We sell to companies that build humanoid robot arms, and they keep asking for one thing: a complete joint actuator they can bolt between two arm links and plug in. Everything that drives, holds, measures and controls the joint has to be inside. Plan on 2,000 a year. It's a premium product, so precision comes before price, but don't waste money. It works indoors, dry, inside the arm's shell.

It has to give 5.4 N m all day, 19 N m on starts and stops, and survive 35 N m for a moment. Top speed is 50 rpm, from 48 V, with the motor rated at 46 W. The output carries the next link directly: 180 N sideways or along the axis, and 12 N m of bending. When power goes, it must hold 10 N m by itself with less than two minutes of arc of free play. It must know its position at switch-on without a homing move. A 7 mm cable bundle runs straight through the middle while the joint turns half a turn each way. Keep it within 60 mm across, 75 mm long and 450 g.

The customers' links already exist. The fixed link centres on 42 mm and takes sixteen M2.5 screws on a 47 mm circle, on a 15 degree grid. The moving link centres on 31.5 mm, with M2 screws every 18 degrees on a 27 mm circle, where two opposite places are 2 mm dowels. A link cover is held by eight M2 screws from the side. Joints are chained over EtherCAT or CAN FD, and there's a two-channel 24 V safe-stop line, so each of these and the power needs an in and an out at the rear.

**Design reasoning**

**A hole through everything**

The 7 mm cable bundle shapes this joint more than the torque does. I make the bore 8 mm, and every turning piece has to be a ring around it.

First, the reduction. At 50 rpm a small motor can run at 5,000 rpm, so 100:1 suits it. Two planetary stages of 10:1 need a ring gear nine times the sun's diameter. A sun with a 7 mm hole is at least 9 mm across, so its ring would be 81 mm, and I have 60. Three stages fit across, but at some 8 mm each they take 24 mm of length and add up their backlash. A strain wave gear does 100:1 in one stage with a cup 11 mm long and leaves its middle open. I buy a matched size 14 set, rated 5.4 N m.

The cup type wins over the hat type because of the link's 42 mm bore. A hat gear puts the output bearing round the cup. The cup needs a 37.5 mm room, which leaves 2.25 mm of radius for rollers and both races. With a cup, the bearing sits in front of the gear.

**Motor against load**

Taking 65% gear efficiency, 5.4 N m asks 5.4 / 100 / 0.65 = 0.083 N m of the motor, and 19 N m asks 0.29. The frameless motor gives 0.11 continuous and 0.33 peak. At 4,000 rpm, 0.11 N m is 0.11 × 419 = 46 W. The current is 0.11 / 0.094 = 1.17 A, and the copper loss 3 × 1.17² × 1.25 = 5.1 W cold. The stator is bonded into an aluminium wall at least 3.5 mm thick to carry that out.

Speed is the tight one. At 5,000 rpm the back-EMF is 0.077 × 524 = 40 V, and with a hot winding under load I estimate 46 V of the 48.

The rotor runs in two 15 × 21 × 4 bearings, one on each side of the magnets. The front one locates the shaft and takes the cam's thrust. The rear one slides under a wave spring, so warmth can't jam the pair. The steel shaft carries the cam in front of them.

**Carrying the link on one row of rollers**

Two thin ball bearings side by side, 4 mm between centres, would see 12 / 0.004 = 3,000 N each from the bending. Spreading them until that falls to 1,000 N takes 16 mm of length. Crossed rollers take tilt, thrust and radial load in one row. I use 42 rollers of 2.5 mm on a 33.8 mm circle, 21 sloping each way. Bending puts 4 × 12,000 / (33.8 × 21) = 68 N on the worst roller, or 96 N square to its race. With 180 N each way added it is about 130 N, a contact stress near 1.6 GPa. Hardened bearing steel stands that: the static limit for rollers is 4 GPa (ISO 76).

The races are ground straight into the outer ring and the output flange, both 100Cr6. That leaves 2.1 mm of steel behind the outer race inside the 42 mm boss; a separate bearing ring would have to share it. The inner race is split so the rollers can go in. Its loose half, the race ring, is held by the same six M3 screws that hold the flexspline. Bending and 180 N of pull put about 4 × 12,000 / (17.5 × 6) + 180 / 6 = 487 N on the worst of them, which its preload must exceed. They have only 2.9 mm of thread in the flange, so their torque has to be controlled.

For 35 N m I don't rely on friction inside the joint. Three 3 mm pins at 8.75 mm radius take the cup's torque at 189 MPa of shear. Four 1.5 mm pins at 23.5 mm take the circular spline's reaction into the outer ring at 35,000 / (4 × 23.5 × 1.77) = 211 MPa. The fixed link bolts to that same outer ring, so the housing behind it carries little more than the motor's reaction.

**Holding without power**

A drop-in pin would be shorter than a friction brake, but it would catch a rotor at 5,000 rpm with a shock. So springs clamp a laminate disc on the rotor shaft, where 10 N m at the output is only 0.1 N m. Each spring has a rate of 3.8 N/mm and is compressed 1.55 mm: four give 23.6 N. On two faces at 15.2 mm mean radius, with friction of 0.3, that holds 23.6 × 2 × 0.3 × 15.2 = 215 N mm, or 21.5 N m at the output. At a poor 0.2 it still holds 14.3. Compressed only 1.25 mm, the springs would hold 11.5 there, and just 9.6 once they are 10% weak and the disc has worn by 0.1 mm. At 1.55 mm that worst case holds 12.

The magnet lifts the armature only 0.15 mm. I set that gap by grinding four sleeves, which also guide the armature and carry the shield plate. The brake is then a closed unit that can be tested on the bench. Its magnet lies round the rear bearing's boss and overlaps it by 2.7 mm of length.

With the disc worn by 0.1 mm the magnet has to pull across 0.25 mm. Its 220 turns at 1.25 A give 0.001257 × 275 / (2 × 0.25) = 0.69 T there, before losses in the steel. On 190 mm² of poles that is 0.69² × 190 / 2.51 = 36 N, against 22 N from the springs. Once the armature is up, 0.28 A holds it against 26 N, as long as plating and unevenness keep the faces less than 0.06 mm apart.

**Two positions, one board**

A motor encoder alone can't tell which of its hundred turns it is in, so both shafts get an absolute one. Two boards would cost another gap in the stack. Instead one board has a sensor on each face and a magnet ring on each side, 0.4 mm from its sensor. The output's position comes back through the rotor on a thin aluminium tube with the 8 mm bore. The shield plate is steel, so it also screens the sensors from the brake and motor.

The two ends of travel lie a full turn apart, and both encoders read alike there. With them alone the arm would have to stop just short of its half turn. So a memory chip on the drive board keeps which side of the middle the joint is on, and needs no power to do so. The controller writes it each time the joint crosses the middle, and reads it only near the ends. At a switch-on anywhere else it writes the side afresh from the encoders, since the joint may have coasted through the middle as the power went.

**Electronics, leads and grease**

Three 46 mm boards stand on round slotted standoffs: sockets and buses at the rear, the drive in the middle, the encoders in front. Either stop channel removes the torque and closes the brake without the controller. Five motor leads and two brake leads run back along the housing wall to keyed plugs. The eight rear sockets end 0.1 mm inside the rear face.

Grease stays in the gear by O-rings on both faces of the circular spline and round the tube, a lip seal at the output, and a sealed bearing between tube and shaft. At the rotor I use a 0.15 mm gap ahead of the bearing's own seal, since another rubbing lip would take torque from a small motor.

**Making 2,000 a year**

The housing, front plate and cover are turned from aluminium bar and milled. Castings would need all the same seats cut again, plus tooling. Races and shaft seats are ground. The flat steel brake parts are laser cut, and the armature is ground afterwards. Gear, motor, magnet rings, ball bearings, rollers and seals are bought.

**Order of assembly**

The output unit is built first, with the circular spline meshed on the free cup in view. The rotor is built into the front plate and lowered into the housing, and the brake goes on from behind with its coil powered, then the motor's encoder hub. Then the output unit goes down over the slowly turning cam. Tube, encoder board, the output's encoder hub, the other boards and cover follow. The hubs are screwed on, so gear and brake can come out again for service.

**Check against the brief**

- Across, length, mass: met; 52 mm, 65 mm over the dowels, 397 g.
- Cable: met, 8 mm clear. The output has no stop, so the arm must keep it to the half turn, which the customers have yet to confirm.
- 5.4 and 19 N m: met by the motor at 65% efficiency; that efficiency, the gear at 19 N m and the motor's temperature inside the arm's shell are to be tested. 46 W: met.
- 35 N m: the pins hold, and so do the moving link's two dowels, at 35,000 / (2 × 13.5 × 3.14) = 413 MPa even without friction, where hardened pins shear at some 900; the gear is to be tested.
- 50 rpm at 48 V: to be tested. The margin is about 2 V, and speed falls if the supply sags.
- 180 N and 12 N m: met at the rollers; the M3 screws' preload is to be tested.
- Holding 10 N m: met; 21.5 N m at a friction of 0.3, and 12 at 0.2 with weak springs and a disc worn by 0.1 mm. A brake worn much further could let the arm drop, so the disc must be changed at that wear. Nothing in the joint measures it yet, so a service interval has to be worked out before release. Holding and lifting are to be tested on every brake.
- Free play: the disc on its flats gives 20 seconds of arc. Above half the holding torque the armature can shift on its sleeves, 31 more. The gear's own play comes on top and is to be tested.
- Position at switch-on: met over the full half turn each way, but for one case; both shafts are absolute within one turn, and the memory chip tells the two ends apart. A joint that is forced through the middle and on to the far end with the power off would be misread there. That case stays open, and needs a turn counter that works without power. To be tested after calibration. The sensors' orientation must be confirmed before boards are ordered.
- Link faces, side screws and the number of sockets: met. A power socket carries 2 × 2.6 = 5.2 A for the whole chain: four joints at their rated 1.2 A, but only one at its 3.6 A peak. We must ask how many joints share a chain; more need bigger sockets or a second feed. The buses and both stop channels are to be tested.
- Cost: not costed.

Three weak spots stay open until the customers say whether their arms can cover them. The rear is open at its sockets, so the arm's shell must keep dust out. There is no braking resistor, so the robot's supply must absorb braking energy. There is no inrush limiter either, so the plugs go in before power is switched on, and the robot's supply must then raise its voltage gradually. Where a supply can't do these things, the resistor or the limiter must be added, and where a shell lets dust in, the rear needs a sealed cover.

design.py (build123d, millimetres) builds the pieces and their assembly, and ends with product, the parts list, where each made piece names the folder of its shop programs. Its other words: bodies: what moves as one, the first standing still; joins: how the copies of a body hold; joints: a tree, each at 0 in the pose drawn; after: joints that move first; stops: copies that meet at the end of a range; couples: gears, screws, belts and cables; springs: their two ends; cables: drawn only; order: each copy with the way it comes from, and how far; show: about six seconds of the product at work; stands: false if it is held, hung or bolted down; mounted: what a wall, door or bench holds; part_of: the larger machine; carries: the load of its use; yearly: how many are made in a year; spec: the ratings, loads, sizes and flows of such a product; drives: what moves each axis; tools: tool points with their payload; unit: two parts of one bought reducer or screw. Part 1 of 2:

FILE: design.py
"""Hollow-shaft servo joint, 52 mm: size 14 strain wave gear 100:1, frameless motor, brake, two encoders and drive."""

from math import cos, dist, radians, sin, sqrt

from build123d import *


# ---- Outside; heights (_z) run from the rear face ----
bore_d = 8
body_d = 50
flange_d = 52
boss_d = 42
output_d = 31.5
seam_z = 14.3
seam_gap = 0.3  # the cover seats on the board stack, and this takes up its tolerance
rim_z = 34.5
plate_z = 40
spline_z = 43.5
ring_z = 45.7
flange_top_z = 50.3
boss_top_z = 59.5
face_z = 61.1
dowel_top_z = 65
frame_clock = -102  # where the fixed pieces' X axis points
output_clock = -75  # where the dowels point
lead_in = 0.3
edge = 0.2
pilot_play = 0.03
glue_play = 0.04
seat_play = 0.02  # pin holes, the encoder hubs' pilots, and both seats of the tube bearing
gear_play = 0.01  # every pilot between cam, flexspline and circular spline, and the rear bearing's sliding seat
ring_grip = 0.01  # rotor bearings
pin_grip = 0.02  # pins, brake sleeves and cam

# ---- Metric threads: pitch and clearance hole ----
pitch = {2: 0.4, 2.5: 0.45, 3: 0.5}
fine_pitch = 0.5  # encoder hubs
clearance = {2: 2.2, 3: 3.2}
countersink_d = 4.5  # ISO 10642 M2


def around(count, first=0):
    return [first + 360 * k / count for k in range(count)]


def polar(radius, angles):
    return [(radius * cos(radians(a)), radius * sin(radians(a))) for a in angles]


# ---- Fixed flange: 24 places on one circle ----
bolt_r = 23.5
sunk_angles = around(4)
proud_angles = around(4, 45)
flange_angles = sorted(around(4, 30) + around(4, 60))
mount_angles = [a for a in around(24) if a not in flange_angles]
mount_thread = 2.5
notch_w = 4.2
notch_h = 2.2
rim_thread_l = 5.2
side_angles = around(8, 22.5)
side_z = 37.5
side_thread_l = 2.4  # blind M2 for a link's cover, depth

# ---- Output face: 20 places on one circle ----
output_r = 13.5
dowel_angles = around(2)
output_angles = [a for a in around(20) if a not in dowel_angles]
output_thread = 2  # ISO 4762 heads of 3.8 clear each other on the 4.2 pitch, thread
output_thread_l = 4.5
dowel_d = 2
dowel_l = 8
seal_bore_d = 34
seal_d = 40
seal_h = 2.5
seal_z = boss_top_z - 0.1 - seal_h
step_z = boss_top_z + 0.1

# ---- Crossed roller bearing, races ground into the rings ----
roller_d = 2.5
roller_l = 2.4
roller_r = 16.9
roller_angles = around(42)  # a full complement: 0.8 of the track stays free
race_z = 54.6
race_half = roller_d / sqrt(2)  # no play: the rollers are picked from grades 2 um apart
land_gap = 0.25
race_edge = race_half - land_gap
track_z = race_z + race_half + seal_bore_d / 2 - roller_r  # the flange's race runs out into the seal's track
relief_w = 0.8
race_ring_z = 52.3

# ---- Strain wave gear, short cup, size 14 ----
ratio = 100
cup_z = 41.3
cup_bore_d = 35
cup_wall = 0.25
cup_teeth_d = 35.9
cup_boss_d = 23
cup_boss_t = 2
cup_room_d = 37.5
spline_bore_d = 36
spline_pilot_d = 41
spline_top_z = 48.45
end_gap = 0.05
cord = 1
gland_w = 1.3
gland_h = 0.8
gear_o_ring_d = 38.5
spline_pin_d = 1.5
spline_pin_l = 4
spline_pin_play = 0.1  # filled with retaining compound, so that the pilot alone centres the spline
spline_pin_angles = around(4, 7.5)
hub_d = 12.5
gear_r = 8.75
gear_angles = around(6, 15)
pin_angles = around(3, 45)
tube_angles = around(3, 105)
gear_pin_d = 3
gear_pin_l = 8
gear_relief_h = 1.6  # keeps the threads out of the hardened zone
clamp_t = 1.2
clamp_bore_d = 11.5
clamp_z = race_ring_z - cup_boss_t - clamp_t
cam_z = 41.6
cam_h = 4
cam_major = 26.35
cam_minor = 25.65
cam_bore_d = 18
cam_rim = (24.6, 27.6)
cam_rim_h = 0.4
cam_hole_d = 2
cam_holes = polar(11.1, around(2))

# ---- Boards, stacked from the rear ----
room_d = 46.6
floor_t = 1.5
lap_d = 48.3
lap_h = 2
lap_play = 0.15
post_r = 21.5
post_angles = around(4, 37.5)
post_d = 4.8
pocket_corner_r = 2.2
board_d = 46
board_hole_d = 10.6
encoder_hole_d = 15.6
board_t = 1
board_slot_w = 2.2
standoff_d = 3.2
standoff_slot_w = 0.5
standoff_slot_h = 0.7
standoff_h = 4
encoder_standoff_h = 5
brake_standoff_h = 6
standoff_thread_l = 3.3
standoff_stud_l = 3
brake_stud_l = 4
interface_z = 4.2
drive_z = interface_z + board_t + standoff_h
encoder_z = drive_z + board_t + encoder_standoff_h

# ---- Brake: one closed unit, poles to the rear, its ears clamped on four posts of the housing ----
brake_z = encoder_z + board_t + brake_standoff_h
brake_h = 3.7
brake_d = 36
brake_bore_d = 25.6
coil_bore_d = 27.6
coil_d = 34
coil_depth = 2.8
mount_ear_t = 1
post_z = brake_z + mount_ear_t
post_thread_l = 3.6
ear_start, lobe_start, lobe_end = -8, 12, 37  # degrees from a post
brake_r = 20
brake_angles = [a + 19 for a in post_angles]
spring_angles = [a + 30 for a in post_angles]
air_gap = 0.15  # the ground sleeve, less the ground armature and the faced disc
armature_t = 1
armature_z = brake_z - air_gap - armature_t
ear_d = 6
disc_d = 35
disc_t = 1
disc_z = armature_z - disc_t
disc_play = 0.03  # over the flats: 20 seconds of arc at the output
disc_hole_d = 3
disc_holes = polar(10.5, around(6))
shield_t = 0.8
shield_z = disc_z - shield_t
shield_bore_d = 16
shield_notch_w = 5.4
sleeve_d = 3.8
sleeve_h = air_gap + armature_t + disc_t
sleeve_shank_d = 3
sleeve_tip_l = 0.7  # stands out of the brake's back and clocks it in the housing
spring_d = 2.5
spring_wire = 0.35
spring_coils = 4
spring_free_l = 4.6  # holds 10 N m at a friction of 0.2, with springs 10% weak and the disc worn by 0.1
spring_pocket_d = 2.7
spring_pocket_h = 2.9
spring_l = spring_pocket_h + air_gap

# ---- Motor and its bearings, stacked from the front ----
shaft_d = 15  # bearing 6702
bearing_d = 21
bearing_w = 4
front_seat_d = bearing_d - ring_grip
rear_seat_d = bearing_d + gear_play
shaft_bore_d = 10.6
spigot_z = 38.9
plate_floor_z = 40.9
shoulder_z = 40.1
shoulder_d = 16.8  # a 6702 asks for 16.6
undercut_d = 14.7
undercut_w = 0.8
collar_d = 19.1
collar_gap = 0.15  # a gap seal keeps the gear's grease off the front bearing's rubber seal
front_bearing_z = shoulder_z - bearing_w
rotor_l = 7
rotor_d = 26.5
rotor_z = front_bearing_z - rotor_l
rear_bearing_z = rotor_z - bearing_w
wave_h = 1
wave_free_h = 1.6
wave_z = rear_bearing_z - wave_h
wave_seat_d = 17.6
bearing_boss_d = 24
bulkhead_z = brake_z + brake_h + 0.1
bulkhead_t = 1.2
stator_d = 43
stator_bore_d = 27
stator_h = 6
stator_z = rotor_z + (rotor_l - stator_h) / 2
stator_seat_d = 40.6
slot_angles = around(18)
pole_angles = around(16)
end_turn_h = 2
# 46 turns of 0.335 wire a tooth, in star: 0.094 N m an ampere rms, and 0.077 V s/rad (crest) between two leads
winding_ohms = 2.5  # between two leads, cold
flats_af = 13.6
flats_top_z = armature_z + 0.5
shaft_step_z = disc_z - 0.3
shaft_end_z = 15.9
shaft_end_d = 13  # M13 x 0.5, then the hub's pilot
motor_hub_thread_l = 2.2
thread_run_out = 0.7  # DIN 76, short: the hub seats on its shoulder before it meets the thread's end
shaft_thread_l = motor_hub_thread_l + thread_run_out

# ---- Output tube ----
tube_d = 10  # bearing 6700, a sliding fit; M10 x 0.5 at the rear end
tube_bearing_d = 15
tube_seat_d = tube_bearing_d + seat_play
tube_bearing_z = cam_z
tube_neck_d = 10.5
tube_end_z = 11.4
tube_pilot_d = 9.4
tube_pilot_l = 1.5
tube_thread_l = 3
tube_flange_d = 23
tube_flange_t = 1.5
tube_top_z = face_z - 0.2  # the link seats on the steel alone
tail_d = 9.6
tail_end_z = floor_t + 0.6

# ---- Encoders: a nonius ring on each side of their board ----
# The 1.28 poles leave no field at the other ring's sensor, and each sensor reads differences along its tracks, so the brake's field drops out.
target_size = (15, 29)
target_t = 0.6
track_r = 11.24  # midway between the 32 and the 31 pole pairs of an iC-MU ring
sensor_h = 0.9
sensor_gap = 0.4
motor_target_z = encoder_z + board_t + sensor_h + sensor_gap
output_target_z = encoder_z - sensor_h - sensor_gap - target_t
carrier_t = 0.8
motor_hub_d = 31
output_hub_top_z = shaft_end_z - 0.5
spanner_d = 2  # pins of the spanner that tightens a hub
spanner_angles = around(2)

# ---- Sockets, 1.25 mm pitch, top entry: centre, turn and ways ----
socket_pitch = 1.25
socket_w = 4.25
socket_h = 4.1
ethercat_sockets = [(18.25, y, 90) for y in (-5.1, 5.1)]
power_sockets = [(10.7, y, 180) for y in (-1.85, 4.15)]
stop_sockets = [(x, 10.7, 90) for x in (-6, 0)]
can_sockets = [(x, 18.1, 180) for x in (-1, 6.8)]
socket_ways = {"EtherCAT socket": 5, "Power socket": 4, "Stop socket": 4, "CAN socket": 3}
switch_at = (-6.8, 18.1, 90)
windows = [[(5.9, -4.55, 16, 6.85), (15.55, -10.4, 20.95, 10.4)], [(-8.7, 6, 2.7, 16), (-8.7, 15.4, 10.9, 20.8)]]
window_r = 1.2
bore_chamfer = 1.2
light_at = (-10.1, -18)
light_d = 2.5
light_l = 3.2

# ---- Inner plugs and leads ----
header_pitch = 1.27
main_header = (10.8, -11.3, 0)
main_ways = 11
encoder_header = (18.4, 5, 90)
encoder_ways = 4
lead_pitch = 1.5
lead_r = 19.6
lead_slot_w = 2
lead_slot_l = 8  # the motor's plug passes through
lead_notch_r = 18.2
lead_notch_w = {5: 9, 2: 5}
lead_socket_r = 12.6
lead_socket_depth = 6
lead_socket_h = 2
motor_lead_angle = 180
brake_lead_angle = 270
brake_slot_w = 2.5
brake_slot_h = 1.6
pad_size = 8
pad_at = (-3.5, -13)
memory_size = (4.5, 4, 0.75)
memory_at = (0, 12)  # on the drive board's front face, under the output hub


def corners(points):
    """(radius, height) points; a third number chamfers that corner."""
    out = []
    for k, (r, z, *cut) in enumerate(points):
        if not cut:
            out.append((r, z))
            continue
        for other in (points[k - 1], points[(k + 1) % len(points)]):
            share = cut[0] / dist((r, z), other[:2])
            out.append((r + (other[0] - r) * share, z + (other[1] - z) * share))
    return out


def half_section(points, base=0):
    """The sketch to revolve, with the piece's origin at height base."""
    with BuildSketch(Plane.XZ) as sketch:
        Polygon(*[(r, z - base) for r, z in corners(points)], align=None)
    return sketch.sketch


def ring_section(bore, outside, z0, z1, cut=0):
    box = [(bore / 2, z0), (outside / 2, z0), (outside / 2, z1), (bore / 2, z1)]
    return [(*p, cut) if cut else p for p in box]


def facing(z, up=True):
    """A work plane at height z that looks up or down."""
    return Plane((0, 0, z), x_dir=(1, 0, 0), z_dir=(0, 0, 1 if up else -1))


def places(points, z, up=True):
    return Locations(*[facing(z, up).shift_origin((x, y, z)) for x, y in points])


def tap_drill_l(thread, length):
    return length + 2 * pitch[thread]


def tapped(thread, length, drilled=None):
    """A thread of that length and its tap drill, at the current places."""
    CounterSinkHole(thread / 2, thread / 2 + 0.1, length, counter_sink_angle=90)
    Hole((thread - pitch[thread]) / 2, drilled or tap_drill_l(thread, length))


def pin_seat(d, depth):
    """A blind press seat and its pilot hole, at the current places."""
    CounterSinkHole((d - pin_grip) / 2, d / 2 + 0.1, depth, counter_sink_angle=90)
    Hole(d / 2 - 0.1, depth + 0.6)


def notches(angles):
    """Open seats for M2 cap heads in the 52 mm rim."""
    with BuildSketch() as sketch:
        with Locations(*[Rot(0, 0, a) * Pos(bolt_r + notch_w / 2, 0) for a in angles]):
            SlotCenterToCenter(notch_w, notch_w)
    return sketch.sketch


def lead_notch(angle, ways, corner=1):
    with BuildSketch() as sketch:
        with Locations(Rot(0, 0, angle) * Pos(lead_notch_r + 5, 0)):
            RectangleRounded(10, lead_notch_w[ways], corner)
    return sketch.sketch


# ======================================================================== output unit
outer_ring_section = [
    (spline_pilot_d / 2, ring_z, lead_in), (flange_d / 2, ring_z, edge), (flange_d / 2, flange_top_z, edge),
    (boss_d / 2, flange_top_z), (boss_d / 2, boss_top_z, lead_in), (seal_d / 2, boss_top_z, lead_in), (seal_d / 2, seal_z),
    (roller_r + land_gap, seal_z, edge), (roller_r + land_gap, race_z + race_edge),
    (roller_r + race_half - relief_w / 2, race_z + relief_w / 2), (roller_r + race_half + edge, race_z + relief_w / 2),
    (roller_r + race_half + edge, race_z - relief_w / 2), (roller_r + race_half - relief_w / 2, race_z - relief_w / 2),
    (roller_r + land_gap, race_z - race_edge), (roller_r + land_gap, race_ring_z, edge), (cup_room_d / 2, race_ring_z),
    (cup_room_d / 2, spline_top_z + end_gap), (spline_pilot_d / 2, spline_top_z + end_gap)]


def make_outer_ring():
    top = flange_top_z - ring_z
    with BuildPart() as ring:
        revolve(half_section(outer_ring_section, ring_z), Axis.Z)
        extrude(Pos(0, 0, top) * notches(flange_angles), -notch_h, mode=Mode.SUBTRACT)
        with places(polar(bolt_r, flange_angles), top):
            Hole(clearance[2] / 2, top)
        with places(polar(bolt_r, mount_angles), top):
            tapped(mount_thread, top, top)
        with places(polar(bolt_r, spline_pin_angles), 0, up=False):
            pin_seat(spline_pin_d, spline_pin_l / 2)
    return ring.part


tube_flange_z = tube_top_z - tube_flange_t
output_flange_section = [
    (tube_neck_d / 2, race_ring_z - cup_boss_t + edge, edge), ((hub_d - gear_play) / 2, race_ring_z - cup_boss_t + edge, lead_in),
    ((hub_d - gear_play) / 2, race_z), (roller_r - race_half, race_z), (seal_bore_d / 2, track_z),
    (seal_bore_d / 2, step_z, lead_in), (output_d / 2, step_z), (output_d / 2, face_z, lead_in),
    (tube_flange_d / 2, face_z, edge), (tube_flange_d / 2, tube_flange_z), (tube_neck_d / 2 + gland_h, tube_flange_z, edge),
    (tube_neck_d / 2 + gland_h, tube_flange_z - gland_w), (tube_neck_d / 2, tube_flange_z - gland_w, edge)]
dowel_depth = face_z - (dowel_top_z - dowel_l)


def make_output_flange():
    top, web = face_z - race_z, tube_flange_z - race_z
    with BuildPart() as flange:
        revolve(half_section(output_flange_section, race_z), Axis.Z)
        with places(polar(output_r, output_angles), top):
            tapped(output_thread, output_thread_l)
        with places(polar(output_r, dowel_angles), top):
            pin_seat(dowel_d, dowel_depth)
        with places(polar(gear_r, gear_angles), 0, up=False):
            CounterBoreHole(3 / 2, clearance[3] / 2, gear_relief_h, web)
        with places(polar(gear_r, pin_angles), web):
            Hole((gear_pin_d + seat_play) / 2, web)
        with places(polar(gear_r, tube_angles), web):
            tapped(2, web - gear_relief_h, web)
    return flange.part


race_ring_section = [
    (hub_d / 2, race_ring_z, edge), (roller_r - land_gap, race_ring_z, edge), (roller_r - land_gap, race_z - race_edge),
    (roller_r - race_half, race_z), (hub_d / 2, race_z, lead_in)]


def make_race_ring():
    with BuildPart() as ring:
        revolve(half_section(race_ring_section, race_ring_z), Axis.Z)
        with Locations(*polar(gear_r, gear_angles)):
            Hole(clearance[3] / 2)
        with Locations(*polar(gear_r, pin_angles)):
            Hole((gear_pin_d + seat_play) / 2)
    return ring.part


def clamp_outline():
    with BuildSketch() as sketch:
        Circle(cup_boss_d / 2)
        Circle(clamp_bore_d / 2, mode=Mode.SUBTRACT)
        with Locations(*polar(gear_r, gear_angles)):
            Circle(clearance[3] / 2, mode=Mode.SUBTRACT)
    return sketch.sketch


def make_clamp_ring():
    """Spreads the screws' load on the flexspline's boss, and keeps the pins in."""
    with BuildPart() as ring:
        extrude(clamp_outline(), clamp_t, dir=(0, 0, 1))
    return ring.part


tube_shoulder_z = tube_bearing_z + bearing_w + 0.4
tube_thread_z = tube_end_z + tube_pilot_l
output_tube_section = [
    (bore_d / 2, tube_end_z, 0.1), ((tube_pilot_d - seat_play) / 2, tube_end_z, edge), ((tube_pilot_d - seat_play) / 2, tube_thread_z),
    ((tube_d - seat_play) / 2, tube_thread_z + lead_in), ((tube_d - seat_play) / 2, tube_shoulder_z), ((tube_neck_d - pilot_play) / 2, tube_shoulder_z + 0.8),
    ((tube_neck_d - pilot_play) / 2, tube_flange_z), (tube_flange_d / 2 - 0.05, tube_flange_z, lead_in),
    (tube_flange_d / 2 - 0.05, tube_top_z, 0.1), (bore_d / 2, tube_top_z, 0.5)]


def make_output_tube():
    with BuildPart() as tube:
        revolve(half_section(output_tube_section, tube_top_z), Axis.Z)
        with Locations(*polar(gear_r, tube_angles)):
            CounterSinkHole(clearance[2] / 2, countersink_d / 2, tube_flange_t, counter_sink_angle=90)
    return tube.part


def make_roller():
    with BuildPart() as roller:
        Cylinder(roller_d / 2, roller_l)
        chamfer(roller.edges().filter_by(GeomType.CIRCLE), 0.15)
    return roller.part


def make_output_seal():
    """Closed side up; lip and rim are drawn at their free sizes, into flange and ring."""
    lip, out = seal_bore_d / 2, seal_d / 2
    section = [(lip - 0.25, 0.5), (lip + 0.3, 0.3), (lip + 0.9, seal_h - 0.8), (out - 0.9, seal_h - 0.8), (out - 0.9, 0),
               (out + 0.12, 0, lead_in), (out + 0.12, seal_h, 0.1), (lip + 0.2, seal_h), (lip + 0.2, 1.2)]
    with BuildPart() as seal:
        revolve(half_section(section), Axis.Z)
    return seal.part


# ======================================================================== strain wave set, bought; no teeth
def make_flexspline():
    """Drawn round, at the size to which the cam's long axis spreads it."""
    top, bore, band = race_ring_z - cup_z, cup_bore_d / 2, ring_z - cup_z
    under = top - cup_boss_t
    web = under + 0.3
    section = [(bore, 0), (cup_teeth_d / 2, 0), (cup_teeth_d / 2, band), (bore + cup_wall, band + 0.5),
               (bore + cup_wall, web + 0.3, 0.7), (cup_boss_d / 2, web + 0.3, 0.4), (cup_boss_d / 2, top, edge),
               (hub_d / 2, top, lead_in), (hub_d / 2, under), (cup_boss_d / 2, under), (cup_boss_d / 2 + 0.6, web), (bore, web, 0.55)]
    with BuildPart() as cup:
        revolve(half_section(section), Axis.Z)
        with Locations(*polar(gear_r, gear_angles)):
            Hole(clearance[3] / 2)
        with Locations(*polar(gear_r, pin_angles)):
            Hole(gear_pin_d / 2)
    return cup.part


def make_circular_spline():
    """The rim shows between plate and outer ring; a pilot and an O-ring gland stand on each face."""
    pilot, gland, step = (spline_pilot_d - gear_play) / 2, spline_pilot_d / 2 - gland_w, gland_h - end_gap
    section = [(spline_bore_d / 2, cup_z, edge), (gland, cup_z), (gland, cup_z + step), (pilot, cup_z + step, lead_in), (pilot, spline_z),
               (flange_d / 2, spline_z, lead_in), (flange_d / 2, ring_z, lead_in), (pilot, ring_z), (pilot, spline_top_z - step, lead_in),
               (gland, spline_top_z - step), (gland, spline_top_z), (cup_room_d / 2 - 0.3, spline_top_z),
               (cup_room_d / 2 - 0.3, ring_z), (spline_bore_d / 2, ring_z)]
    with BuildPart() as spline:
        revolve(half_section(section, spline_z), Axis.Z)
        extrude(notches(proud_angles), ring_z - spline_z, mode=Mode.SUBTRACT)
        with Locations(*polar(bolt_r, flange_angles)):
            Hole(clearance[2] / 2)
        with Locations(*polar(bolt_r, spline_pin_angles)):
            Hole((spline_pin_d + spline_pin_play) / 2)
    return spline.part


def make_wave_cam():
    """Hardened; ellipse and bore are ground in one holding. A pin spanner holds the rotor by its two holes."""
    with BuildPart() as cam:
        with BuildSketch():
            Ellipse(cam_major / 2, cam_minor / 2)
            with Locations(*cam_holes):
                Circle(cam_hole_d / 2, mode=Mode.SUBTRACT)
        extrude(amount=cam_h)
        revolve(half_section(ring_section(*cam_rim, cam_h, cam_h + cam_rim_h)), Axis.Z)
        with places([(0, 0)], 0, up=False):
            CounterSinkHole(cam_bore_d / 2, cam_bore_d / 2 + edge, cam_h, counter_sink_angle=90)
    return cam.part


def make_wave_bearing():
    """Thin ball bearing; it comes fitted tight on its cam."""
    a, b, depth = cam_major / 2, cam_minor / 2, (cup_bore_d - 0.1 - cam_major) / 2
    with BuildPart() as bearing:
        with BuildSketch():
            for grow, mode in ((depth, Mode.ADD), (depth - 0.8, Mode.SUBTRACT), (0.8, Mode.ADD), (0, Mode.SUBTRACT)):
                Ellipse(a + grow, b + grow, mode=mode)
        extrude(amount=cam_h)
        with Locations(*[((a + depth / 2) * x, (b + depth / 2) * y, cam_h / 2) for x, y in polar(1, around(18, 10))]):
            Sphere(1.5)
    return bearing.part


# ======================================================================== housings
plate_bore_d = collar_d + 2 * collar_gap
front_plate_section = [
    (front_seat_d / 2, front_bearing_z + 0.1, lead_in), (bearing_boss_d / 2, front_bearing_z + 0.1, lead_in), (bearing_boss_d / 2, spigot_z),
    ((stator_d - gear_play) / 2, spigot_z, lead_in), ((stator_d - gear_play) / 2, plate_z), (flange_d / 2, plate_z, edge),
    (flange_d / 2, spline_z, edge), (spline_pilot_d / 2, spline_z, lead_in), (spline_pilot_d / 2, cup_z - end_gap),
    (cup_room_d / 2 - 0.3, cup_z - end_gap), (cup_room_d / 2 - 0.3, plate_floor_z), (plate_bore_d / 2, plate_floor_z, edge),
    (plate_bore_d / 2, shoulder_z), (front_seat_d / 2, shoulder_z)]


def make_front_plate():
    with BuildPart() as plate:
        revolve(half_section(front_plate_section, plate_z), Axis.Z)
        extrude(Pos(0, 0, spline_z - plate_z) * notches(sunk_angles), -notch_h, mode=Mode.SUBTRACT)
        with Locations(*polar(bolt_r, sunk_angles + proud_angles + flange_angles)):
            Hole(clearance[2] / 2)
    return plate.part


bulkhead_top_z = bulkhead_z + bulkhead_t
rear_boss_z = rotor_z - edge
housing_section = [
    (room_d / 2, seam_z - lap_h, lead_in), ((lap_d - lap_play) / 2, seam_z - lap_h, lead_in), ((lap_d - lap_play) / 2, seam_z),
    (body_d / 2, seam_z, 0.1), (body_d / 2, rim_z), (flange_d / 2, rim_z, lead_in), (flange_d / 2, plate_z, edge),
    (stator_d / 2, plate_z, lead_in), (stator_d / 2, stator_z), (stator_seat_d / 2, stator_z), (stator_seat_d / 2, rear_boss_z),
    (rear_seat_d / 2, rear_boss_z, lead_in), (rear_seat_d / 2, wave_z), (wave_seat_d / 2, wave_z), (wave_seat_d / 2, post_z), (room_d / 2, post_z)]


def post_pocket():
    """The round room, less four posts: the brake lies on those of the housing, the interface board on those of the cover."""
    with BuildSketch() as sketch:
        Circle(room_d / 2)
        with PolarLocations(post_r, len(post_angles), post_angles[0]):
            Circle(post_d / 2, mode=Mode.SUBTRACT)
        fillet(sketch.vertices().filter_by(lambda v: abs(dist((v.X, v.Y), (0, 0)) - room_d / 2) < 0.01 and abs(v.Y) > 1), pocket_corner_r)
    return sketch.sketch


def make_housing():
    with BuildPart() as housing:
        revolve(half_section(housing_section, plate_z), Axis.Z)
        # room for the end turns, round the rear bearing's boss
        revolve(half_section(ring_section(bearing_boss_d, stator_seat_d, bulkhead_top_z, rear_boss_z), plate_z), Axis.Z, mode=Mode.SUBTRACT)
        # room for the brake's magnet, round the same boss
        with BuildSketch(facing(post_z - plate_z)):
            add(post_pocket())
            Circle(bearing_boss_d / 2, mode=Mode.SUBTRACT)
        extrude(amount=bulkhead_z - post_z, mode=Mode.SUBTRACT)
        with BuildSketch(facing(bulkhead_z - plate_z)):
            with Locations(*polar(lead_r, [motor_lead_angle])):
                SlotCenterToCenter(lead_slot_l, lead_slot_w, rotation=motor_lead_angle + 90)
        extrude(amount=stator_z - bulkhead_z, mode=Mode.SUBTRACT)
        with places(polar(bolt_r, sunk_angles + proud_angles + flange_angles), 0):
            tapped(2, rim_thread_l)
        with places(polar(post_r, post_angles), post_z - plate_z, up=False):
            tapped(2, post_thread_l)
        with places(polar(brake_r, brake_angles), bulkhead_z - plate_z, up=False):
            Hole(clearance[3] / 2, sleeve_tip_l)
        with Locations(*[Rot(0, 0, a) * Pos(flange_d / 2, 0, side_z - plate_z) * Rot(0, 90, 0) for a in side_angles]):
            Hole(2 / 2, side_thread_l)
            Hole((2 - pitch[2]) / 2, tap_drill_l(2, side_thread_l))
    return housing.part


cover_h = seam_z - seam_gap
rear_cover_section = [
    (bore_d / 2, 0, bore_chamfer), (body_d / 2, 0, 0.4), (body_d / 2, cover_h, 0.1), (lap_d / 2, cover_h, lead_in),
    (lap_d / 2, cover_h - lap_h), (room_d / 2, cover_h - lap_h), (room_d / 2, interface_z), (bore_d / 2, interface_z)]


def cover_windows():
    with BuildSketch() as sketch:
        for x0, y0, x1, y1 in windows[0] + windows[1]:
            with Locations((x0, y0)):
                Rectangle(x1 - x0, y1 - y0, align=Align.MIN)
        fillet(sketch.vertices(), window_r)
    return sketch.sketch


def make_rear_cover():
    with BuildPart() as cover:
        revolve(half_section(rear_cover_section), Axis.Z)
        extrude(Pos(0, 0, floor_t) * post_pocket(), interface_z - floor_t, dir=(0, 0, 1), mode=Mode.SUBTRACT)
        extrude(cover_windows(), floor_t, dir=(0, 0, 1), mode=Mode.SUBTRACT)
        with places(polar(post_r, post_angles), 0, up=False):
            CounterSinkHole(clearance[2] / 2, countersink_d / 2, interface_z, counter_sink_angle=90)
        with places([light_at], floor_t):
            Hole(light_d / 2, floor_t)
    return cover.part


# ======================================================================== motor
cam_top_z = cam_z + cam_h
journal_d, cam_seat_d = shaft_d + ring_grip, cam_bore_d + pin_grip
rotor_shaft_section = [
    (shaft_bore_d / 2, shaft_end_z, edge), ((shaft_end_d - seat_play) / 2, shaft_end_z, lead_in), ((shaft_end_d - seat_play) / 2, shaft_step_z),
    (journal_d / 2, shaft_step_z, lead_in), (journal_d / 2, shoulder_z - undercut_w), (undercut_d / 2, shoulder_z - undercut_w), (undercut_d / 2, shoulder_z),
    (shoulder_d / 2, shoulder_z), (shoulder_d / 2, shoulder_z + edge), (collar_d / 2, shoulder_z + edge, edge), (collar_d / 2, cam_z),
    (cam_seat_d / 2, cam_z), (cam_seat_d / 2, cam_top_z, lead_in), (tube_seat_d / 2, cam_top_z, lead_in),
    (tube_seat_d / 2, tube_bearing_z), (tube_bearing_d / 2 - 0.7, tube_bearing_z), (tube_bearing_d / 2 - 0.7, tube_bearing_z - edge),
    (shaft_bore_d / 2, tube_bearing_z - edge)]


def make_rotor_shaft():
    with BuildPart() as shaft:
        revolve(half_section(rotor_shaft_section, cam_z), Axis.Z)
        # two flats drive the brake disc
        with BuildSketch(facing(flats_top_z - cam_z, up=False)):
            Circle(shaft_d)
            Rectangle(2 * shaft_d, flats_af, mode=Mode.SUBTRACT)
        extrude(amount=flats_top_z - shaft_step_z, mode=Mode.SUBTRACT)
    return shaft.part


tooth_w = 2.2
yoke_bore_d = 39.6


def make_stator_core():
    with BuildPart() as core:
        with BuildSketch():
            Circle((stator_d - glue_play) / 2)
            Circle(yoke_bore_d / 2, mode=Mode.SUBTRACT)
            with PolarLocations(stator_bore_d / 2, len(slot_angles)):
                Rectangle((yoke_bore_d - stator_bore_d) / 2 + 0.5, tooth_w, align=(Align.MIN, Align.CENTER))
                Rectangle(0.7, 3.8, align=(Align.MIN, Align.CENTER))
        extrude(amount=stator_h)
    return core.part


def make_stator_winding():
    """A coil round each tooth, and the ring that connects them to the leads."""
    coil_r, coil_l, build = stator_bore_d / 2 + 0.9, 4.9, 1.35
    with BuildPart() as winding:
        with BuildSketch(*[Plane(Rot(0, 0, a) * Pos(coil_r, 0, stator_h / 2) * Plane.YZ.location) for a in slot_angles]):
            RectangleRounded(tooth_w + 2 * build, stator_h + 2 * end_turn_h, 2)
            Rectangle(tooth_w, stator_h, mode=Mode.SUBTRACT)
        extrude(amount=coil_l)
        revolve(half_section(ring_section(2 * (coil_r + coil_l) - 0.6, yoke_bore_d, -end_turn_h + 0.5, -0.3)), Axis.Z)
    return winding.part


def make_rotor():
    """Steel yoke with sixteen magnets; its collars space the bearings' inner rings."""
    bore, yoke, collar = (shaft_d + glue_play) / 2, rotor_d / 2 - 1.5, shaft_d / 2 + 0.9
    section = [(bore, 0), (collar, 0), (collar, 0.4), (yoke, 0.4), (yoke, rotor_l - 0.4), (collar, rotor_l - 0.4), (collar, rotor_l), (bore, rotor_l)]
    with BuildPart() as rotor:
        with BuildSketch(facing(0.4)):
            with PolarLocations(yoke + 1, len(pole_angles)):
                Rectangle(3, 4)
            Circle(rotor_d / 2, mode=Mode.INTERSECT)
        extrude(amount=rotor_l - 0.8)
        revolve(half_section(section), Axis.Z)
    return rotor.part


def make_inner_ring(bore):
    with BuildPart() as ring:
        revolve(half_section(ring_section(bore, bore + 1.8, 0, bearing_w, edge)), Axis.Z)
    return ring.part


def make_bearing_outer(bore, outside):
    """Outer ring, balls and the two sunk seals as one solid"""
    out, ring, lip = outside / 2, outside / 2 - 0.9, bore / 2 + 1
    section = [(ring, 0), (out, 0, edge), (out, bearing_w, edge), (ring, bearing_w), (ring, bearing_w - 0.3),
               (lip, bearing_w - 0.3), (lip, 0.3), (ring, 0.3)]
    with BuildPart() as outer:
        revolve(half_section(section), Axis.Z)
    return outer.part


def make_wave_spring():
    """Three waves, drawn at their free height, into the bearing and the housing."""
    strip = 0.2
    rise = (wave_free_h - strip) / 2
    with BuildLine() as rims:
        for r in (bearing_d / 2 - 1.1, bearing_d / 2 - 0.1):
            Spline(*[(*polar(r, [a])[0], (wave_h - strip) / 2 + rise * cos(radians(3 * a))) for a in around(36)], periodic=True)
    with BuildPart() as spring:
        add(Solid.extrude(Face.make_surface_from_curves(*rims.edges()), (0, 0, strip)))
    return spring.part


def make_o_ring(bore):
    with BuildPart() as ring:
        Torus((bore + cord) / 2, cord / 2)
    return ring.part


# ======================================================================== brake
def shield_outline():
    with BuildSketch() as sketch:
        Circle(room_d / 2 - 0.15)
        add([lead_notch(motor_lead_angle, 5), lead_notch(brake_lead_angle, 2)], mode=Mode.SUBTRACT)
        with Locations(*[Rot(0, 0, a) * Pos(post_r + shield_notch_w / 2, 0) for a in post_angles]):
            SlotCenterToCenter(shield_notch_w, shield_notch_w, mode=Mode.SUBTRACT)
        Circle(shield_bore_d / 2, mode=Mode.SUBTRACT)
        with Locations(*polar(brake_r, brake_angles)):
            Circle(clearance[2] / 2, mode=Mode.SUBTRACT)
    return sketch.sketch


def make_shield_plate():
    """The brake's counter face; it closes the unit, and screens the encoders from brake and motor."""
    with BuildPart() as plate:
        extrude(shield_outline(), shield_t, dir=(0, 0, 1))
    return plate.part


def disc_outline():
    with BuildSketch() as bore:
        Circle(shaft_d / 2 + 0.15)
        Rectangle(disc_d, flats_af + disc_play, mode=Mode.INTERSECT)
        fillet(bore.vertices().filter_by(lambda v: abs(v.Y) > 1), 1.2)
    with BuildSketch() as sketch:
        Circle(disc_d / 2)
        add(bore.sketch, mode=Mode.SUBTRACT)
        with Locations(*disc_holes):
            Circle(disc_hole_d / 2, mode=Mode.SUBTRACT)
    return sketch.sketch


def make_brake_disc():
    with BuildPart() as disc:
        extrude(disc_outline(), disc_t, dir=(0, 0, 1))
    return disc.part


def armature_outline():
    """Each ear slides on a sleeve and covers a spring."""
    with BuildSketch() as sketch:
        Circle(brake_d / 2)
        for a, b in zip(brake_angles, spring_angles):
            with BuildLine(mode=Mode.PRIVATE) as ear:
                CenterArc((0, 0), brake_r, a, b - a)
            SlotArc(ear.edge(), ear_d)
        fillet(sketch.vertices().filter_by(lambda v: abs(dist((v.X, v.Y), (0, 0)) - brake_d / 2) < 0.01 and abs(v.Y) > 0.1), 1)
        Circle(brake_bore_d / 2, mode=Mode.SUBTRACT)
        with Locations(*polar(brake_r, brake_angles)):
            Circle(sleeve_d / 2 + 0.15, mode=Mode.SUBTRACT)
    return sketch.sketch


def make_armature():
    with BuildPart() as armature:
        extrude(armature_outline(), armature_t, dir=(0, 0, 1))
    return armature.part


brake_body_section = [(brake_bore_d / 2, 0), (room_d / 2 - pilot_play, 0), (room_d / 2 - pilot_play, brake_h, lead_in), (brake_bore_d / 2, brake_h)]


def gap_span(start):
    """Half the angle of the gap from one lobe's end to start at the next post, and the middles of the four gaps."""
    half = (90 + start - lobe_end) / 2
    return half, [a + lobe_end + half for a in post_angles]


def brake_scallops(start):
    half, middles = gap_span(start)
    with BuildSketch() as gap:
        Polygon((0, 0), *polar(body_d, [-half, half]), align=None)
        Circle(brake_d / 2, mode=Mode.SUBTRACT)
        Circle(body_d / 2 + 2, mode=Mode.INTERSECT)
        fillet(gap.vertices().filter_by(lambda v: abs(v.Y) > 1), pocket_corner_r)
    with BuildSketch() as sketch:
        with PolarLocations(0, len(middles), middles[0]):
            add(gap.sketch)
    return sketch.sketch


def make_brake_body():
    """Each lobe holds a sleeve and a spring, and has a thin ear that lies on a post."""
    with BuildPart() as body:
        revolve(half_section(brake_body_section), Axis.Z)
        revolve(half_section(ring_section(coil_bore_d, coil_d, 0, coil_depth)), Axis.Z, mode=Mode.SUBTRACT)
        extrude(brake_scallops(ear_start), brake_h, dir=(0, 0, 1), mode=Mode.SUBTRACT)
        extrude(Pos(0, 0, mount_ear_t) * brake_scallops(lobe_start), brake_h, dir=(0, 0, 1), mode=Mode.SUBTRACT)
        with Locations(Rot(0, 0, brake_lead_angle) * Pos((coil_d + brake_d) / 4, 0, brake_slot_h / 2)):
            Box(3, brake_slot_w, brake_slot_h, mode=Mode.SUBTRACT)
        with places(polar(brake_r, spring_angles), 0, up=False):
            Hole(spring_pocket_d / 2, spring_pocket_h)
        with places(polar(brake_r, brake_angles), 0, up=False):
            CounterSinkHole(sleeve_shank_d / 2, sleeve_shank_d / 2 + 0.1, brake_h, counter_sink_angle=90)
        with places(polar(post_r, post_angles), 0, up=False):
            Hole(clearance[2] / 2, mount_ear_t)
    return body.part


def make_brake_coil():
    with BuildPart() as coil:
        revolve(half_section(ring_section(coil_bore_d + 0.2, coil_d - 0.2, 0, coil_depth - 0.2, edge)), Axis.Z)
    return coil.part


sleeve_top = brake_h + sleeve_tip_l
brake_sleeve_section = [
    (2 / 2, -sleeve_h), (sleeve_d / 2, -sleeve_h, edge), (sleeve_d / 2, 0), ((sleeve_shank_d + pin_grip) / 2, 0),
    ((sleeve_shank_d + pin_grip) / 2, sleeve_top, edge), (2 / 2, sleeve_top)]


def make_brake_sleeve():
    """Pressed into the brake body up to its shoulder, and tapped M2 for the shield plate."""
    with BuildPart() as sleeve:
        revolve(half_section(brake_sleeve_section), Axis.Z)
    return sleeve.part


def make_brake_spring():
    with BuildPart() as spring:
        revolve(half_section(ring_section(spring_d - 2 * spring_wire, spring_d, 0, spring_l)), Axis.Z)
    return spring.part


# ======================================================================== encoders
# Each hub is screwed on with thread locker: a pilot centres it, and the thread draws it against a shoulder.
target_seat_d = target_size[0] - glue_play
motor_face_z = motor_target_z + target_t
motor_hub_section = [
    (shaft_end_d / 2, shaft_end_z), (target_seat_d / 2, shaft_end_z, lead_in), (target_seat_d / 2, motor_face_z), (motor_hub_d / 2, motor_face_z, edge),
    (motor_hub_d / 2, motor_face_z + carrier_t, edge), (target_seat_d / 2, motor_face_z + carrier_t), (target_seat_d / 2, shaft_step_z),
    (shaft_end_d / 2, shaft_step_z, edge)]
output_back_z = output_target_z - carrier_t
output_hub_section = [
    (bore_d / 2, tail_end_z, lead_in), (tail_d / 2, tail_end_z, edge), (tail_d / 2, tube_end_z - 1.1), (tail_d / 2 + 0.8, tube_end_z - 0.3),
    (tail_d / 2 + 0.8, output_back_z), (target_size[1] / 2, output_back_z, edge), (target_size[1] / 2, output_target_z, edge),
    (target_seat_d / 2, output_target_z), (target_seat_d / 2, output_hub_top_z, lead_in), (tube_d / 2, output_hub_top_z, 0.1),
    (tube_d / 2, tube_thread_z + 0.1), (tube_pilot_d / 2, tube_thread_z - edge), (tube_pilot_d / 2, tube_end_z), (bore_d / 2, tube_end_z, 0.1)]
spanner_r = (target_size[1] + spanner_d) / 2


def make_motor_hub():
    with BuildPart() as hub:
        revolve(half_section(motor_hub_section, motor_face_z), Axis.Z)
        with Locations(*polar(spanner_r, spanner_angles)):
            Hole(spanner_d / 2)
    return hub.part


def make_output_hub():
    """Its tail carries the bore on through the boards."""
    with BuildPart() as hub:
        revolve(half_section(output_hub_section, output_target_z), Axis.Z)
        with Locations(*polar(track_r, spanner_angles)):
            Hole(spanner_d / 2)
    return hub.part


def make_target():
    with BuildPart() as ring:
        revolve(half_section(ring_section(*target_size, 0, target_t, 0.1)), Axis.Z)
    return ring.part


# ======================================================================== boards and their plugs
def board_outline(lead_notches, hole_d=board_hole_d):
    with BuildSketch() as sketch:
        Circle(board_d / 2)
        with Locations(*[Rot(0, 0, a) * Pos(post_r + board_slot_w / 2, 0) for a in post_angles]):
            SlotCenterToCenter(board_slot_w, board_slot_w, mode=Mode.SUBTRACT)
        if lead_notches:
            add([lead_notch(motor_lead_angle, 5), lead_notch(brake_lead_angle, 2)], mode=Mode.SUBTRACT)
        Circle(hole_d / 2, mode=Mode.SUBTRACT)
    return sketch.sketch


def make_interface_board():
    with BuildPart() as board:
        extrude(board_outline(False), board_t, dir=(0, 0, 1))
    return board.part


def make_drive_board():
    with BuildPart() as board:
        extrude(board_outline(True), board_t, dir=(0, 0, 1))
    return board.part


def make_encoder_board():
    with BuildPart() as board:
        extrude(board_outline(True, encoder_hole_d), board_t, dir=(0, 0, 1))
    return board.part


def socket_l(ways):
    return socket_pitch * (ways - 1) + 4.5


def make_socket(ways, latch=True):
    """Hangs from its solder face, mouth down."""
    length, depth = socket_l(ways), socket_h - 0.8
    with BuildPart() as socket:
        Box(length, socket_w, socket_h, align=(Align.CENTER, Align.CENTER, Align.MAX))
        with BuildSketch(facing(-socket_h)):
            with Locations((0, -0.75)):
                Rectangle(length - 2, 1.7)
            with GridLocations(length - 1.6, 1, 2, 1):
                with Locations((0, -0.2)):
                    Rectangle(0.6, 0.6)
            if latch:
                with Locations((0, 1.25)):
                    Rectangle(length - 3.6, 0.85)
        extrude(amount=depth, mode=Mode.SUBTRACT)
        with BuildSketch(facing(depth - socket_h, up=False)):
            with Locations((0, 0.9)):
                with GridLocations(socket_pitch, 1, ways, 1):
                    Rectangle(0.25, 0.6)
        extrude(amount=depth - 1)
    return socket.part


def make_switch():
    with BuildPart() as switch:
        Box(4.4, 2.4, 2.4, align=(Align.CENTER, Align.CENTER, Align.MAX))
        with Locations((0.7, 0, -2.7)):
            Box(1, 1, 0.6)
    return switch.part


def make_header(ways):
    """Two rows of pins on a strip."""
    with BuildPart() as header:
        Box(header_pitch * ways, 3.4, 1.6, align=(Align.CENTER, Align.CENTER, Align.MIN))
        with BuildSketch(facing(1.6)):
            with GridLocations(header_pitch, header_pitch, ways, 2):
                Rectangle(0.4, 0.4)
        extrude(amount=1.9)
    return header.part


def make_receptacle(ways, board_gap):
    height = board_gap - 1.7
    with BuildPart() as receptacle:
        Box(header_pitch * ways + 0.4, 3, height, align=(Align.CENTER, Align.CENTER, Align.MAX))
        with BuildSketch(facing(-height)):
            with GridLocations(header_pitch, header_pitch, ways, 2):
                Rectangle(0.45, 0.45)
        extrude(amount=height - 0.3, mode=Mode.SUBTRACT)
    return receptacle.part


def plug_outline(ways, play):
    """Across the plug, with its key on one side."""
    width = lead_pitch * ways + 1
    with BuildSketch(Plane.YZ) as sketch:
        with Locations((0, -lead_socket_h / 2)):
            Rectangle(width + play, 1.3 + play)
        with Locations((width / 2, -lead_socket_h / 2 - 0.3)):
            Rectangle(1.2 + play, 0.7 + play)
    return sketch.sketch


def lead_socket_w(ways):
    return lead_pitch * ways + 3.6


def make_lead_socket(ways):
    """Side entry, mouth toward +X."""
    with BuildPart() as socket:
        Box(lead_socket_depth, lead_socket_w(ways), lead_socket_h, align=(Align.CENTER, Align.CENTER, Align.MAX))
        extrude(Pos(1 - lead_socket_depth / 2, 0, 0) * plug_outline(ways, -0.04), lead_socket_depth, dir=(1, 0, 0), mode=Mode.SUBTRACT)
    return socket.part


plug_end = lead_socket_depth / 2 + 1


def make_plug(ways):
    with BuildPart() as plug:
        extrude(Pos(plug_end, 0, 0) * plug_outline(ways, 0), lead_socket_depth, dir=(-1, 0, 0))
    return plug.part


def make_light_pipe():
    stem = (light_d - glue_play) / 2
    with BuildPart() as pipe:
        revolve(half_section([(0, 0), (stem, 0, 0.1), (stem, floor_t), (stem + 0.5, floor_t), (stem + 0.5, light_l, lead_in), (0, light_l)]), Axis.Z)
    return pipe.part


def make_thermal_pad():
    with BuildPart() as pad:
        Box(pad_size, pad_size, interface_z - floor_t + 0.3, align=(Align.CENTER, Align.CENTER, Align.MIN))
    return pad.part


def make_memory_chip():
    with BuildPart() as chip:
        Box(*memory_size, align=(Align.CENTER, Align.CENTER, Align.MIN))
    return chip.part


# ======================================================================== fasteners
def shank(d, length):
    return [(0, -length), (d / 2, -length, 0.12 * d), (d / 2, 0)]


def make_cap_screw(d, length):
    """ISO 4762."""
    head, key = {2: (3.8, 1.5), 3: (5.5, 2.5)}[d]
    with BuildPart() as screw:
        revolve(half_section(shank(d, length) + [(head / 2, 0), (head / 2, d, 0.08 * d), (0, d)]), Axis.Z)
        with BuildSketch(facing(d)):
            RegularPolygon(key / 2, 6, major_radius=False)
        extrude(amount=-0.55 * d, mode=Mode.SUBTRACT)
    return screw.part


def make_countersunk_screw(length):
    """ISO 10642 M2."""
    with BuildPart() as screw:
        revolve(half_section(shank(2, length)[:2] + [(1, 1 - 2.24), (2.24, 0), (0, 0)]), Axis.Z)
        with BuildSketch():
            RegularPolygon(1.3 / 2, 6, major_radius=False)
        extrude(amount=-0.9, mode=Mode.SUBTRACT)
    return screw.part


def make_pan_screw(length):
    """ISO 7045 M2."""
    with BuildPart() as screw:
        revolve(half_section(shank(2, length) + [(2, 0), (2, 1.6, 0.8), (0, 1.6)]), Axis.Z)
        with BuildSketch(facing(1.6)):
            Rectangle(2, 0.5)
            Rectangle(0.5, 2)
        extrude(amount=-0.9, mode=Mode.SUBTRACT)
    return screw.part


def make_pin(d, length):
    """ISO 8734."""
    with BuildPart() as pin:
        revolve(half_section([(0, 0), (d / 2, 0, d / 10), (d / 2, length, d / 10), (0, length)]), Axis.Z)
    return pin.part


def make_standoff(height, stud_l=standoff_stud_l):
    """M2, tapped below and threaded above; it stands close to the wall, so it is round and driven by a slot in its tapped end."""
    top = height + stud_l
    with BuildPart() as standoff:
        with BuildSketch():
            Circle(standoff_d / 2)
        extrude(amount=height)
        revolve(half_section([(0, height), (1, height), (1, top, edge), (0, top)]), Axis.Z)
        with places([(0, 0)], 0, up=False):
            Hole(2 / 2, standoff_thread_l)
        Box(2 * standoff_d, standoff_slot_w, standoff_slot_h, align=(Align.CENTER, Align.CENTER, Align.MIN), mode=Mode.SUBTRACT)
    return standoff.part


# ======================================================================== assembly
def fixed(z, x=0, y=0, turn=0):
    return Rot(0, 0, frame_clock) * Pos(x, y, z) * Rot(0, 0, turn)


def turning(z):
    return Rot(0, 0, output_clock) * Pos(0, 0, z)


def circle(place, radius, angles):
    return [place * Rot(0, 0, a) * Pos(radius, 0, 0) for a in angles]


def sockets(rows):
    return [fixed(interface_z, *row) for row in rows]

flip = Rot(180, 0, 0)
motor_plug_at, = circle(fixed(drive_z), lead_socket_r, [motor_lead_angle])
brake_plug_at, = circle(fixed(drive_z), lead_socket_r, [brake_lead_angle])
spring_z = brake_z - air_gap

if __name__ == "__main__":
    roller, target = make_roller(), make_target()
    standoff, encoder_standoff, brake_standoff = make_standoff(standoff_h), make_standoff(encoder_standoff_h), make_standoff(brake_standoff_h, brake_stud_l)
    rotor_inner, rotor_outer = make_inner_ring(shaft_d), make_bearing_outer(shaft_d, bearing_d)
    gear_o_ring, sleeve, spring = make_o_ring(gear_o_ring_d), make_brake_sleeve(), make_brake_spring()
    flange_screw, short_screw, long_screw = make_cap_screw(2, 12), make_cap_screw(2, 5), make_cap_screw(2, 8)
    gear_screw, brake_screw = make_cap_screw(3, 10), make_pan_screw(4)
    cover_screw, tube_screw = make_countersunk_screw(8), make_countersunk_screw(4)
    dowel, gear_pin, spline_pin = make_pin(dowel_d, dowel_l), make_pin(gear_pin_d, gear_pin_l), make_pin(spline_pin_d, spline_pin_l)
    socket = {name: make_socket(ways, latch=ways < 5) for name, ways in socket_ways.items()}
    assembly = Compound(children=[
        fixed(plate_z) * make_housing(),  # Housing-1
        fixed(0) * make_rear_cover(),  # Rear cover-1
        fixed(plate_z) * make_front_plate(),  # Front plate-1
        fixed(spline_z) * make_circular_spline(),  # Circular spline-1
        fixed(ring_z) * make_outer_ring(),  # Outer ring-1
        *[at * spline_pin for at in circle(fixed(ring_z - spline_pin_l / 2), bolt_r, spline_pin_angles)],  # Spline pin
        fixed(seal_z) * make_output_seal(),  # Output seal-1
        *[at * Rot(0, 45 if k % 2 else -45, 0) * roller for k, at in enumerate(circle(Pos(0, 0, race_z), roller_r, roller_angles))],  # Roller
        *[fixed(z) * gear_o_ring for z in (cup_z - end_gap + gland_h / 2, spline_top_z + end_gap - gland_h / 2)],  # Gear O-ring
        *[at * flange_screw for at in circle(fixed(flange_top_z - notch_h), bolt_r, flange_angles)],  # Flange screw
        *[at * short_screw for at in circle(fixed(spline_z - notch_h), bolt_r, sunk_angles)],  # Short plate screw
        *[at * long_screw for at in circle(fixed(spline_z), bolt_r, proud_angles)],  # Long plate screw
        turning(race_z) * make_output_flange(),  # Output flange-1
        turning(race_ring_z) * make_race_ring(),  # Race ring-1
        turning(cup_z) * make_flexspline(),  # Flexspline-1
        turning(clamp_z) * make_clamp_ring(),  # Clamp ring-1
        *[at * flip * gear_screw for at in circle(turning(clamp_z), gear_r, gear_angles)],  # Gear screw
        *[at * gear_pin for at in circle(turning(clamp_z + clamp_t), gear_r, pin_angles)],  # Gear pin
        *[at * dowel for at in circle(turning(dowel_top_z - dowel_l), output_r, dowel_angles)],  # Dowel
        turning(tube_top_z) * make_output_tube(),  # Output tube-1
        turning(tube_flange_z - gland_w / 2) * make_o_ring(tube_neck_d),  # Tube O-ring-1
        *[at * tube_screw for at in circle(turning(tube_top_z), gear_r, tube_angles)],  # Tube screw
        turning(output_target_z) * make_output_hub(),  # Output hub-1
        turning(output_target_z) * target,  # Output magnet ring-1
        Pos(0, 0, tube_bearing_z) * make_inner_ring(tube_d),  # Tube bearing inner-1
        Pos(0, 0, tube_bearing_z) * make_bearing_outer(tube_d, tube_bearing_d),  # Tube bearing outer-1
        Pos(0, 0, cam_z) * make_rotor_shaft(),  # Rotor shaft-1
        Pos(0, 0, cam_z) * make_wave_cam(),  # Wave cam-1
        Pos(0, 0, cam_z) * make_wave_bearing(),  # Wave bearing-1
        Pos(0, 0, rotor_z) * make_rotor(),  # Rotor-1
        *[Pos(0, 0, z) * rotor_inner for z in (front_bearing_z, rear_bearing_z)],  # Rotor bearing inner
        *[Pos(0, 0, z) * rotor_outer for z in (front_bearing_z, rear_bearing_z)],  # Rotor bearing outer
        fixed(stator_z) * make_stator_core(),  # Stator-1
        fixed(stator_z) * make_stator_winding(),  # Stator winding-1
        fixed(wave_z) * make_wave_spring(),  # Wave spring-1
        fixed(shield_z) * make_shield_plate(),  # Shield plate-1
        Pos(0, 0, disc_z) * make_brake_disc(),  # Brake disc-1
        fixed(armature_z) * make_armature(),  # Armature-1
        fixed(brake_z) * make_brake_body(),  # Brake body-1
        fixed(brake_z + 0.2) * make_brake_coil(),  # Brake coil-1
        *[at * sleeve for at in circle(fixed(brake_z), brake_r, brake_angles)],  # Brake sleeve
        *[at * spring for at in circle(fixed(spring_z), brake_r, spring_angles)],  # Brake spring
        *[at * flip * brake_screw for at in circle(fixed(shield_z), brake_r, brake_angles)],  # Brake screw
        Pos(0, 0, motor_face_z) * make_motor_hub(),  # Motor hub-1
        Pos(0, 0, motor_target_z) * target,  # Motor magnet ring-1
        fixed(encoder_z) * make_encoder_board(),  # Encoder board-1
        fixed(drive_z) * make_drive_board(),  # Drive board-1
        fixed(interface_z) * make_interface_board(),  # Interface board-1
        *[at * brake_standoff for at in circle(fixed(encoder_z + board_t), post_r, post_angles)],  # Brake standoff
        *[at * encoder_standoff for at in circle(fixed(drive_z + board_t), post_r, post_angles)],  # Encoder standoff
        *[at * standoff for at in circle(fixed(interface_z + board_t), post_r, post_angles)],  # Standoff
        fixed(encoder_z, *encoder_header) * make_receptacle(encoder_ways, encoder_standoff_h),  # Encoder receptacle-1
        fixed(drive_z + board_t, *encoder_header) * make_header(encoder_ways),  # Encoder header-1
        fixed(drive_z, *main_header) * make_receptacle(main_ways, standoff_h),  # Main receptacle-1
        fixed(interface_z + board_t, *main_header) * make_header(main_ways),  # Main header-1
        motor_plug_at * make_lead_socket(5),  # Motor socket-1
        motor_plug_at * make_plug(5),  # Motor plug-1
        brake_plug_at * make_lead_socket(2),  # Brake socket-1
        brake_plug_at * make_plug(2),  # Brake plug-1
        *[at * socket["EtherCAT socket"] for at in sockets(ethercat_sockets)],  # EtherCAT socket
        *[at * socket["Power socket"] for at in sockets(power_sockets)],  # Power socket
        *[at * socket["Stop socket"] for at in sockets(stop_sockets)],  # Stop socket
        *[at * socket["CAN socket"] for at in sockets(can_sockets)],  # CAN socket
        fixed(interface_z, *switch_at) * make_switch(),  # Termination switch-1
        fixed(0, *light_at) * make_light_pipe(),  # Light pipe-1
        fixed(floor_t, *pad_at) * make_thermal_pad(),  # Thermal pad-1
        fixed(drive_z + board_t, *memory_at) * make_memory_chip(),  # Memory chip-1
        *[at * flip * cover_screw for at in circle(fixed(0), post_r, post_angles)],  # Cover screw
    ])


# ======================================================================== product
up, down = [0, 0, 1], [0, 0, -1]


def copies(name, count, first=1):
    return [f"{name}-{k}" for k in range(first, first + count)]


def spot(place, x=0, y=0, z=0):
    return [round(v, 3) for v in (place * Pos(x, y, z)).position]


def outward(angle, length=1):
    return [*(round(v, 4) for v in polar(length, [frame_clock + angle])[0]), 0]


def put(names, way=None, travel=0):
    step = {"put": [names] if isinstance(names, str) else names}
    return {**step, "from": way, "travel": travel} if way else step


def made(folder, material, finish, **more):
    return {"folder": folder, "material": material, "finish": finish, **more}


def bought(name, material, finish, grams, **more):
    return {"bought": name, "material": material, "finish": finish, "grams": grams, **more}


def hardened_pin(d, length, grams):
    return bought(f"hardened dowel pin ISO 8734 {d} x {length}", "bearing steel 100Cr6", "steel", grams)


def threads(d, points, z0, z1):
    return [{"male": False, "d": d, "pitch": pitch[d], "from": [x, y, z0], "to": [x, y, z1]} for x, y in points]


def hub_thread(male, d, z0, z1, base):
    return [{"male": male, "d": d, "pitch": fine_pitch, "from": [0, 0, z0 - base], "to": [0, 0, z1 - base]}]


def slotted_standoff(height, stud_l, grams):
    stud = {"male": True, "d": 2, "pitch": pitch[2], "from": [0, 0, height], "to": [0, 0, height + stud_l]}
    return bought(f"round slotted standoff M2 x {height} + {stud_l}, male-female", "brass C360", "brass", grams, threads=[*threads(2, [(0, 0)], 0, standoff_thread_l), stud])


def lead(angle, across, d, colour, start):
    """From its start down the housing wall, then inward under the drive board to its plug."""
    at, plug_z, bend = fixed(0, turn=angle), drive_z - lead_socket_h / 2, lead_r - lead_socket_r - plug_end
    way = [["frame", spot(at, r, across, z), heading] for r, z, heading in start]
    way += [["frame", spot(at, lead_r, across, plug_z + bend), down], ["frame", spot(at, lead_r - bend, across, plug_z), outward(angle, -1)]]
    return {"d": d, "finish": f"{colour} plastic", "through": way}


gear_set = "strain wave reducer set, size 14 short cup, 100:1, 5.4 N m rated"
stator_set = f"frameless motor stator 43 x 27 x 6, 48 V 46 W, {winding_ohms} ohm, 0.094 N m/A rms, with thermistor"
rotor_bearing, tube_bearing = "ball bearing 6702-2RS C3 15 x 21 x 4", "ball bearing 6700-2RS 10 x 15 x 4"
nonius_ring = "nonius encoder magnet ring 15 x 29 x 0.6, 32 and 31 pole pairs"
black, grey, ivory = "#28282a anodised", "#5a5a5a anodised", "#d8d6c8 plastic"
coil_lead_z = brake_z + brake_slot_h / 2
motor_start = [(lead_r - 0.3, stator_z - end_turn_h + 0.5, down), (lead_r, brake_z, down)]
brake_start = [(coil_d / 2 - 0.1, coil_lead_z, outward(brake_lead_angle)), (lead_r - 2, coil_lead_z, outward(brake_lead_angle)), (lead_r, coil_lead_z - 2, down)]
roller_slide = race_half - 0.1
rear_sockets = [copy for name in socket_ways for copy in copies(name, 2)]

product = {
    "name": "Strain wave joint module, 52 mm",
    "yearly": 2000,
    "part_of": "humanoid robot arm",
    "pieces": {
        "Housing": made("housing", "aluminium 7075-T6", black, threads=threads(2, polar(bolt_r, sunk_angles + proud_angles + flange_angles), 0, -rim_thread_l)),
        "Rear cover": made("rear_cover", "aluminium 6061-T6", black),
        "Front plate": made("front_plate", "aluminium 7075-T6", grey),
        "Outer ring": made("outer_ring", "bearing steel 100Cr6", "blackened steel"),
        "Output flange": made("output_flange", "bearing steel 100Cr6", "#555658 phosphated"),
        "Race ring": made("race_ring", "bearing steel 100Cr6", "steel"),
        "Clamp ring": made("clamp_ring", "spring steel", "blackened steel"),
        "Output tube": made("output_tube", "aluminium 7075-T6", grey, threads=hub_thread(True, tube_d, tube_thread_z, tube_thread_z + tube_thread_l, tube_top_z)),
        "Rotor shaft": made("rotor_shaft", "alloy steel 42CrMo4", "steel", threads=hub_thread(True, shaft_end_d, shaft_end_z, shaft_end_z + shaft_thread_l, cam_z)),
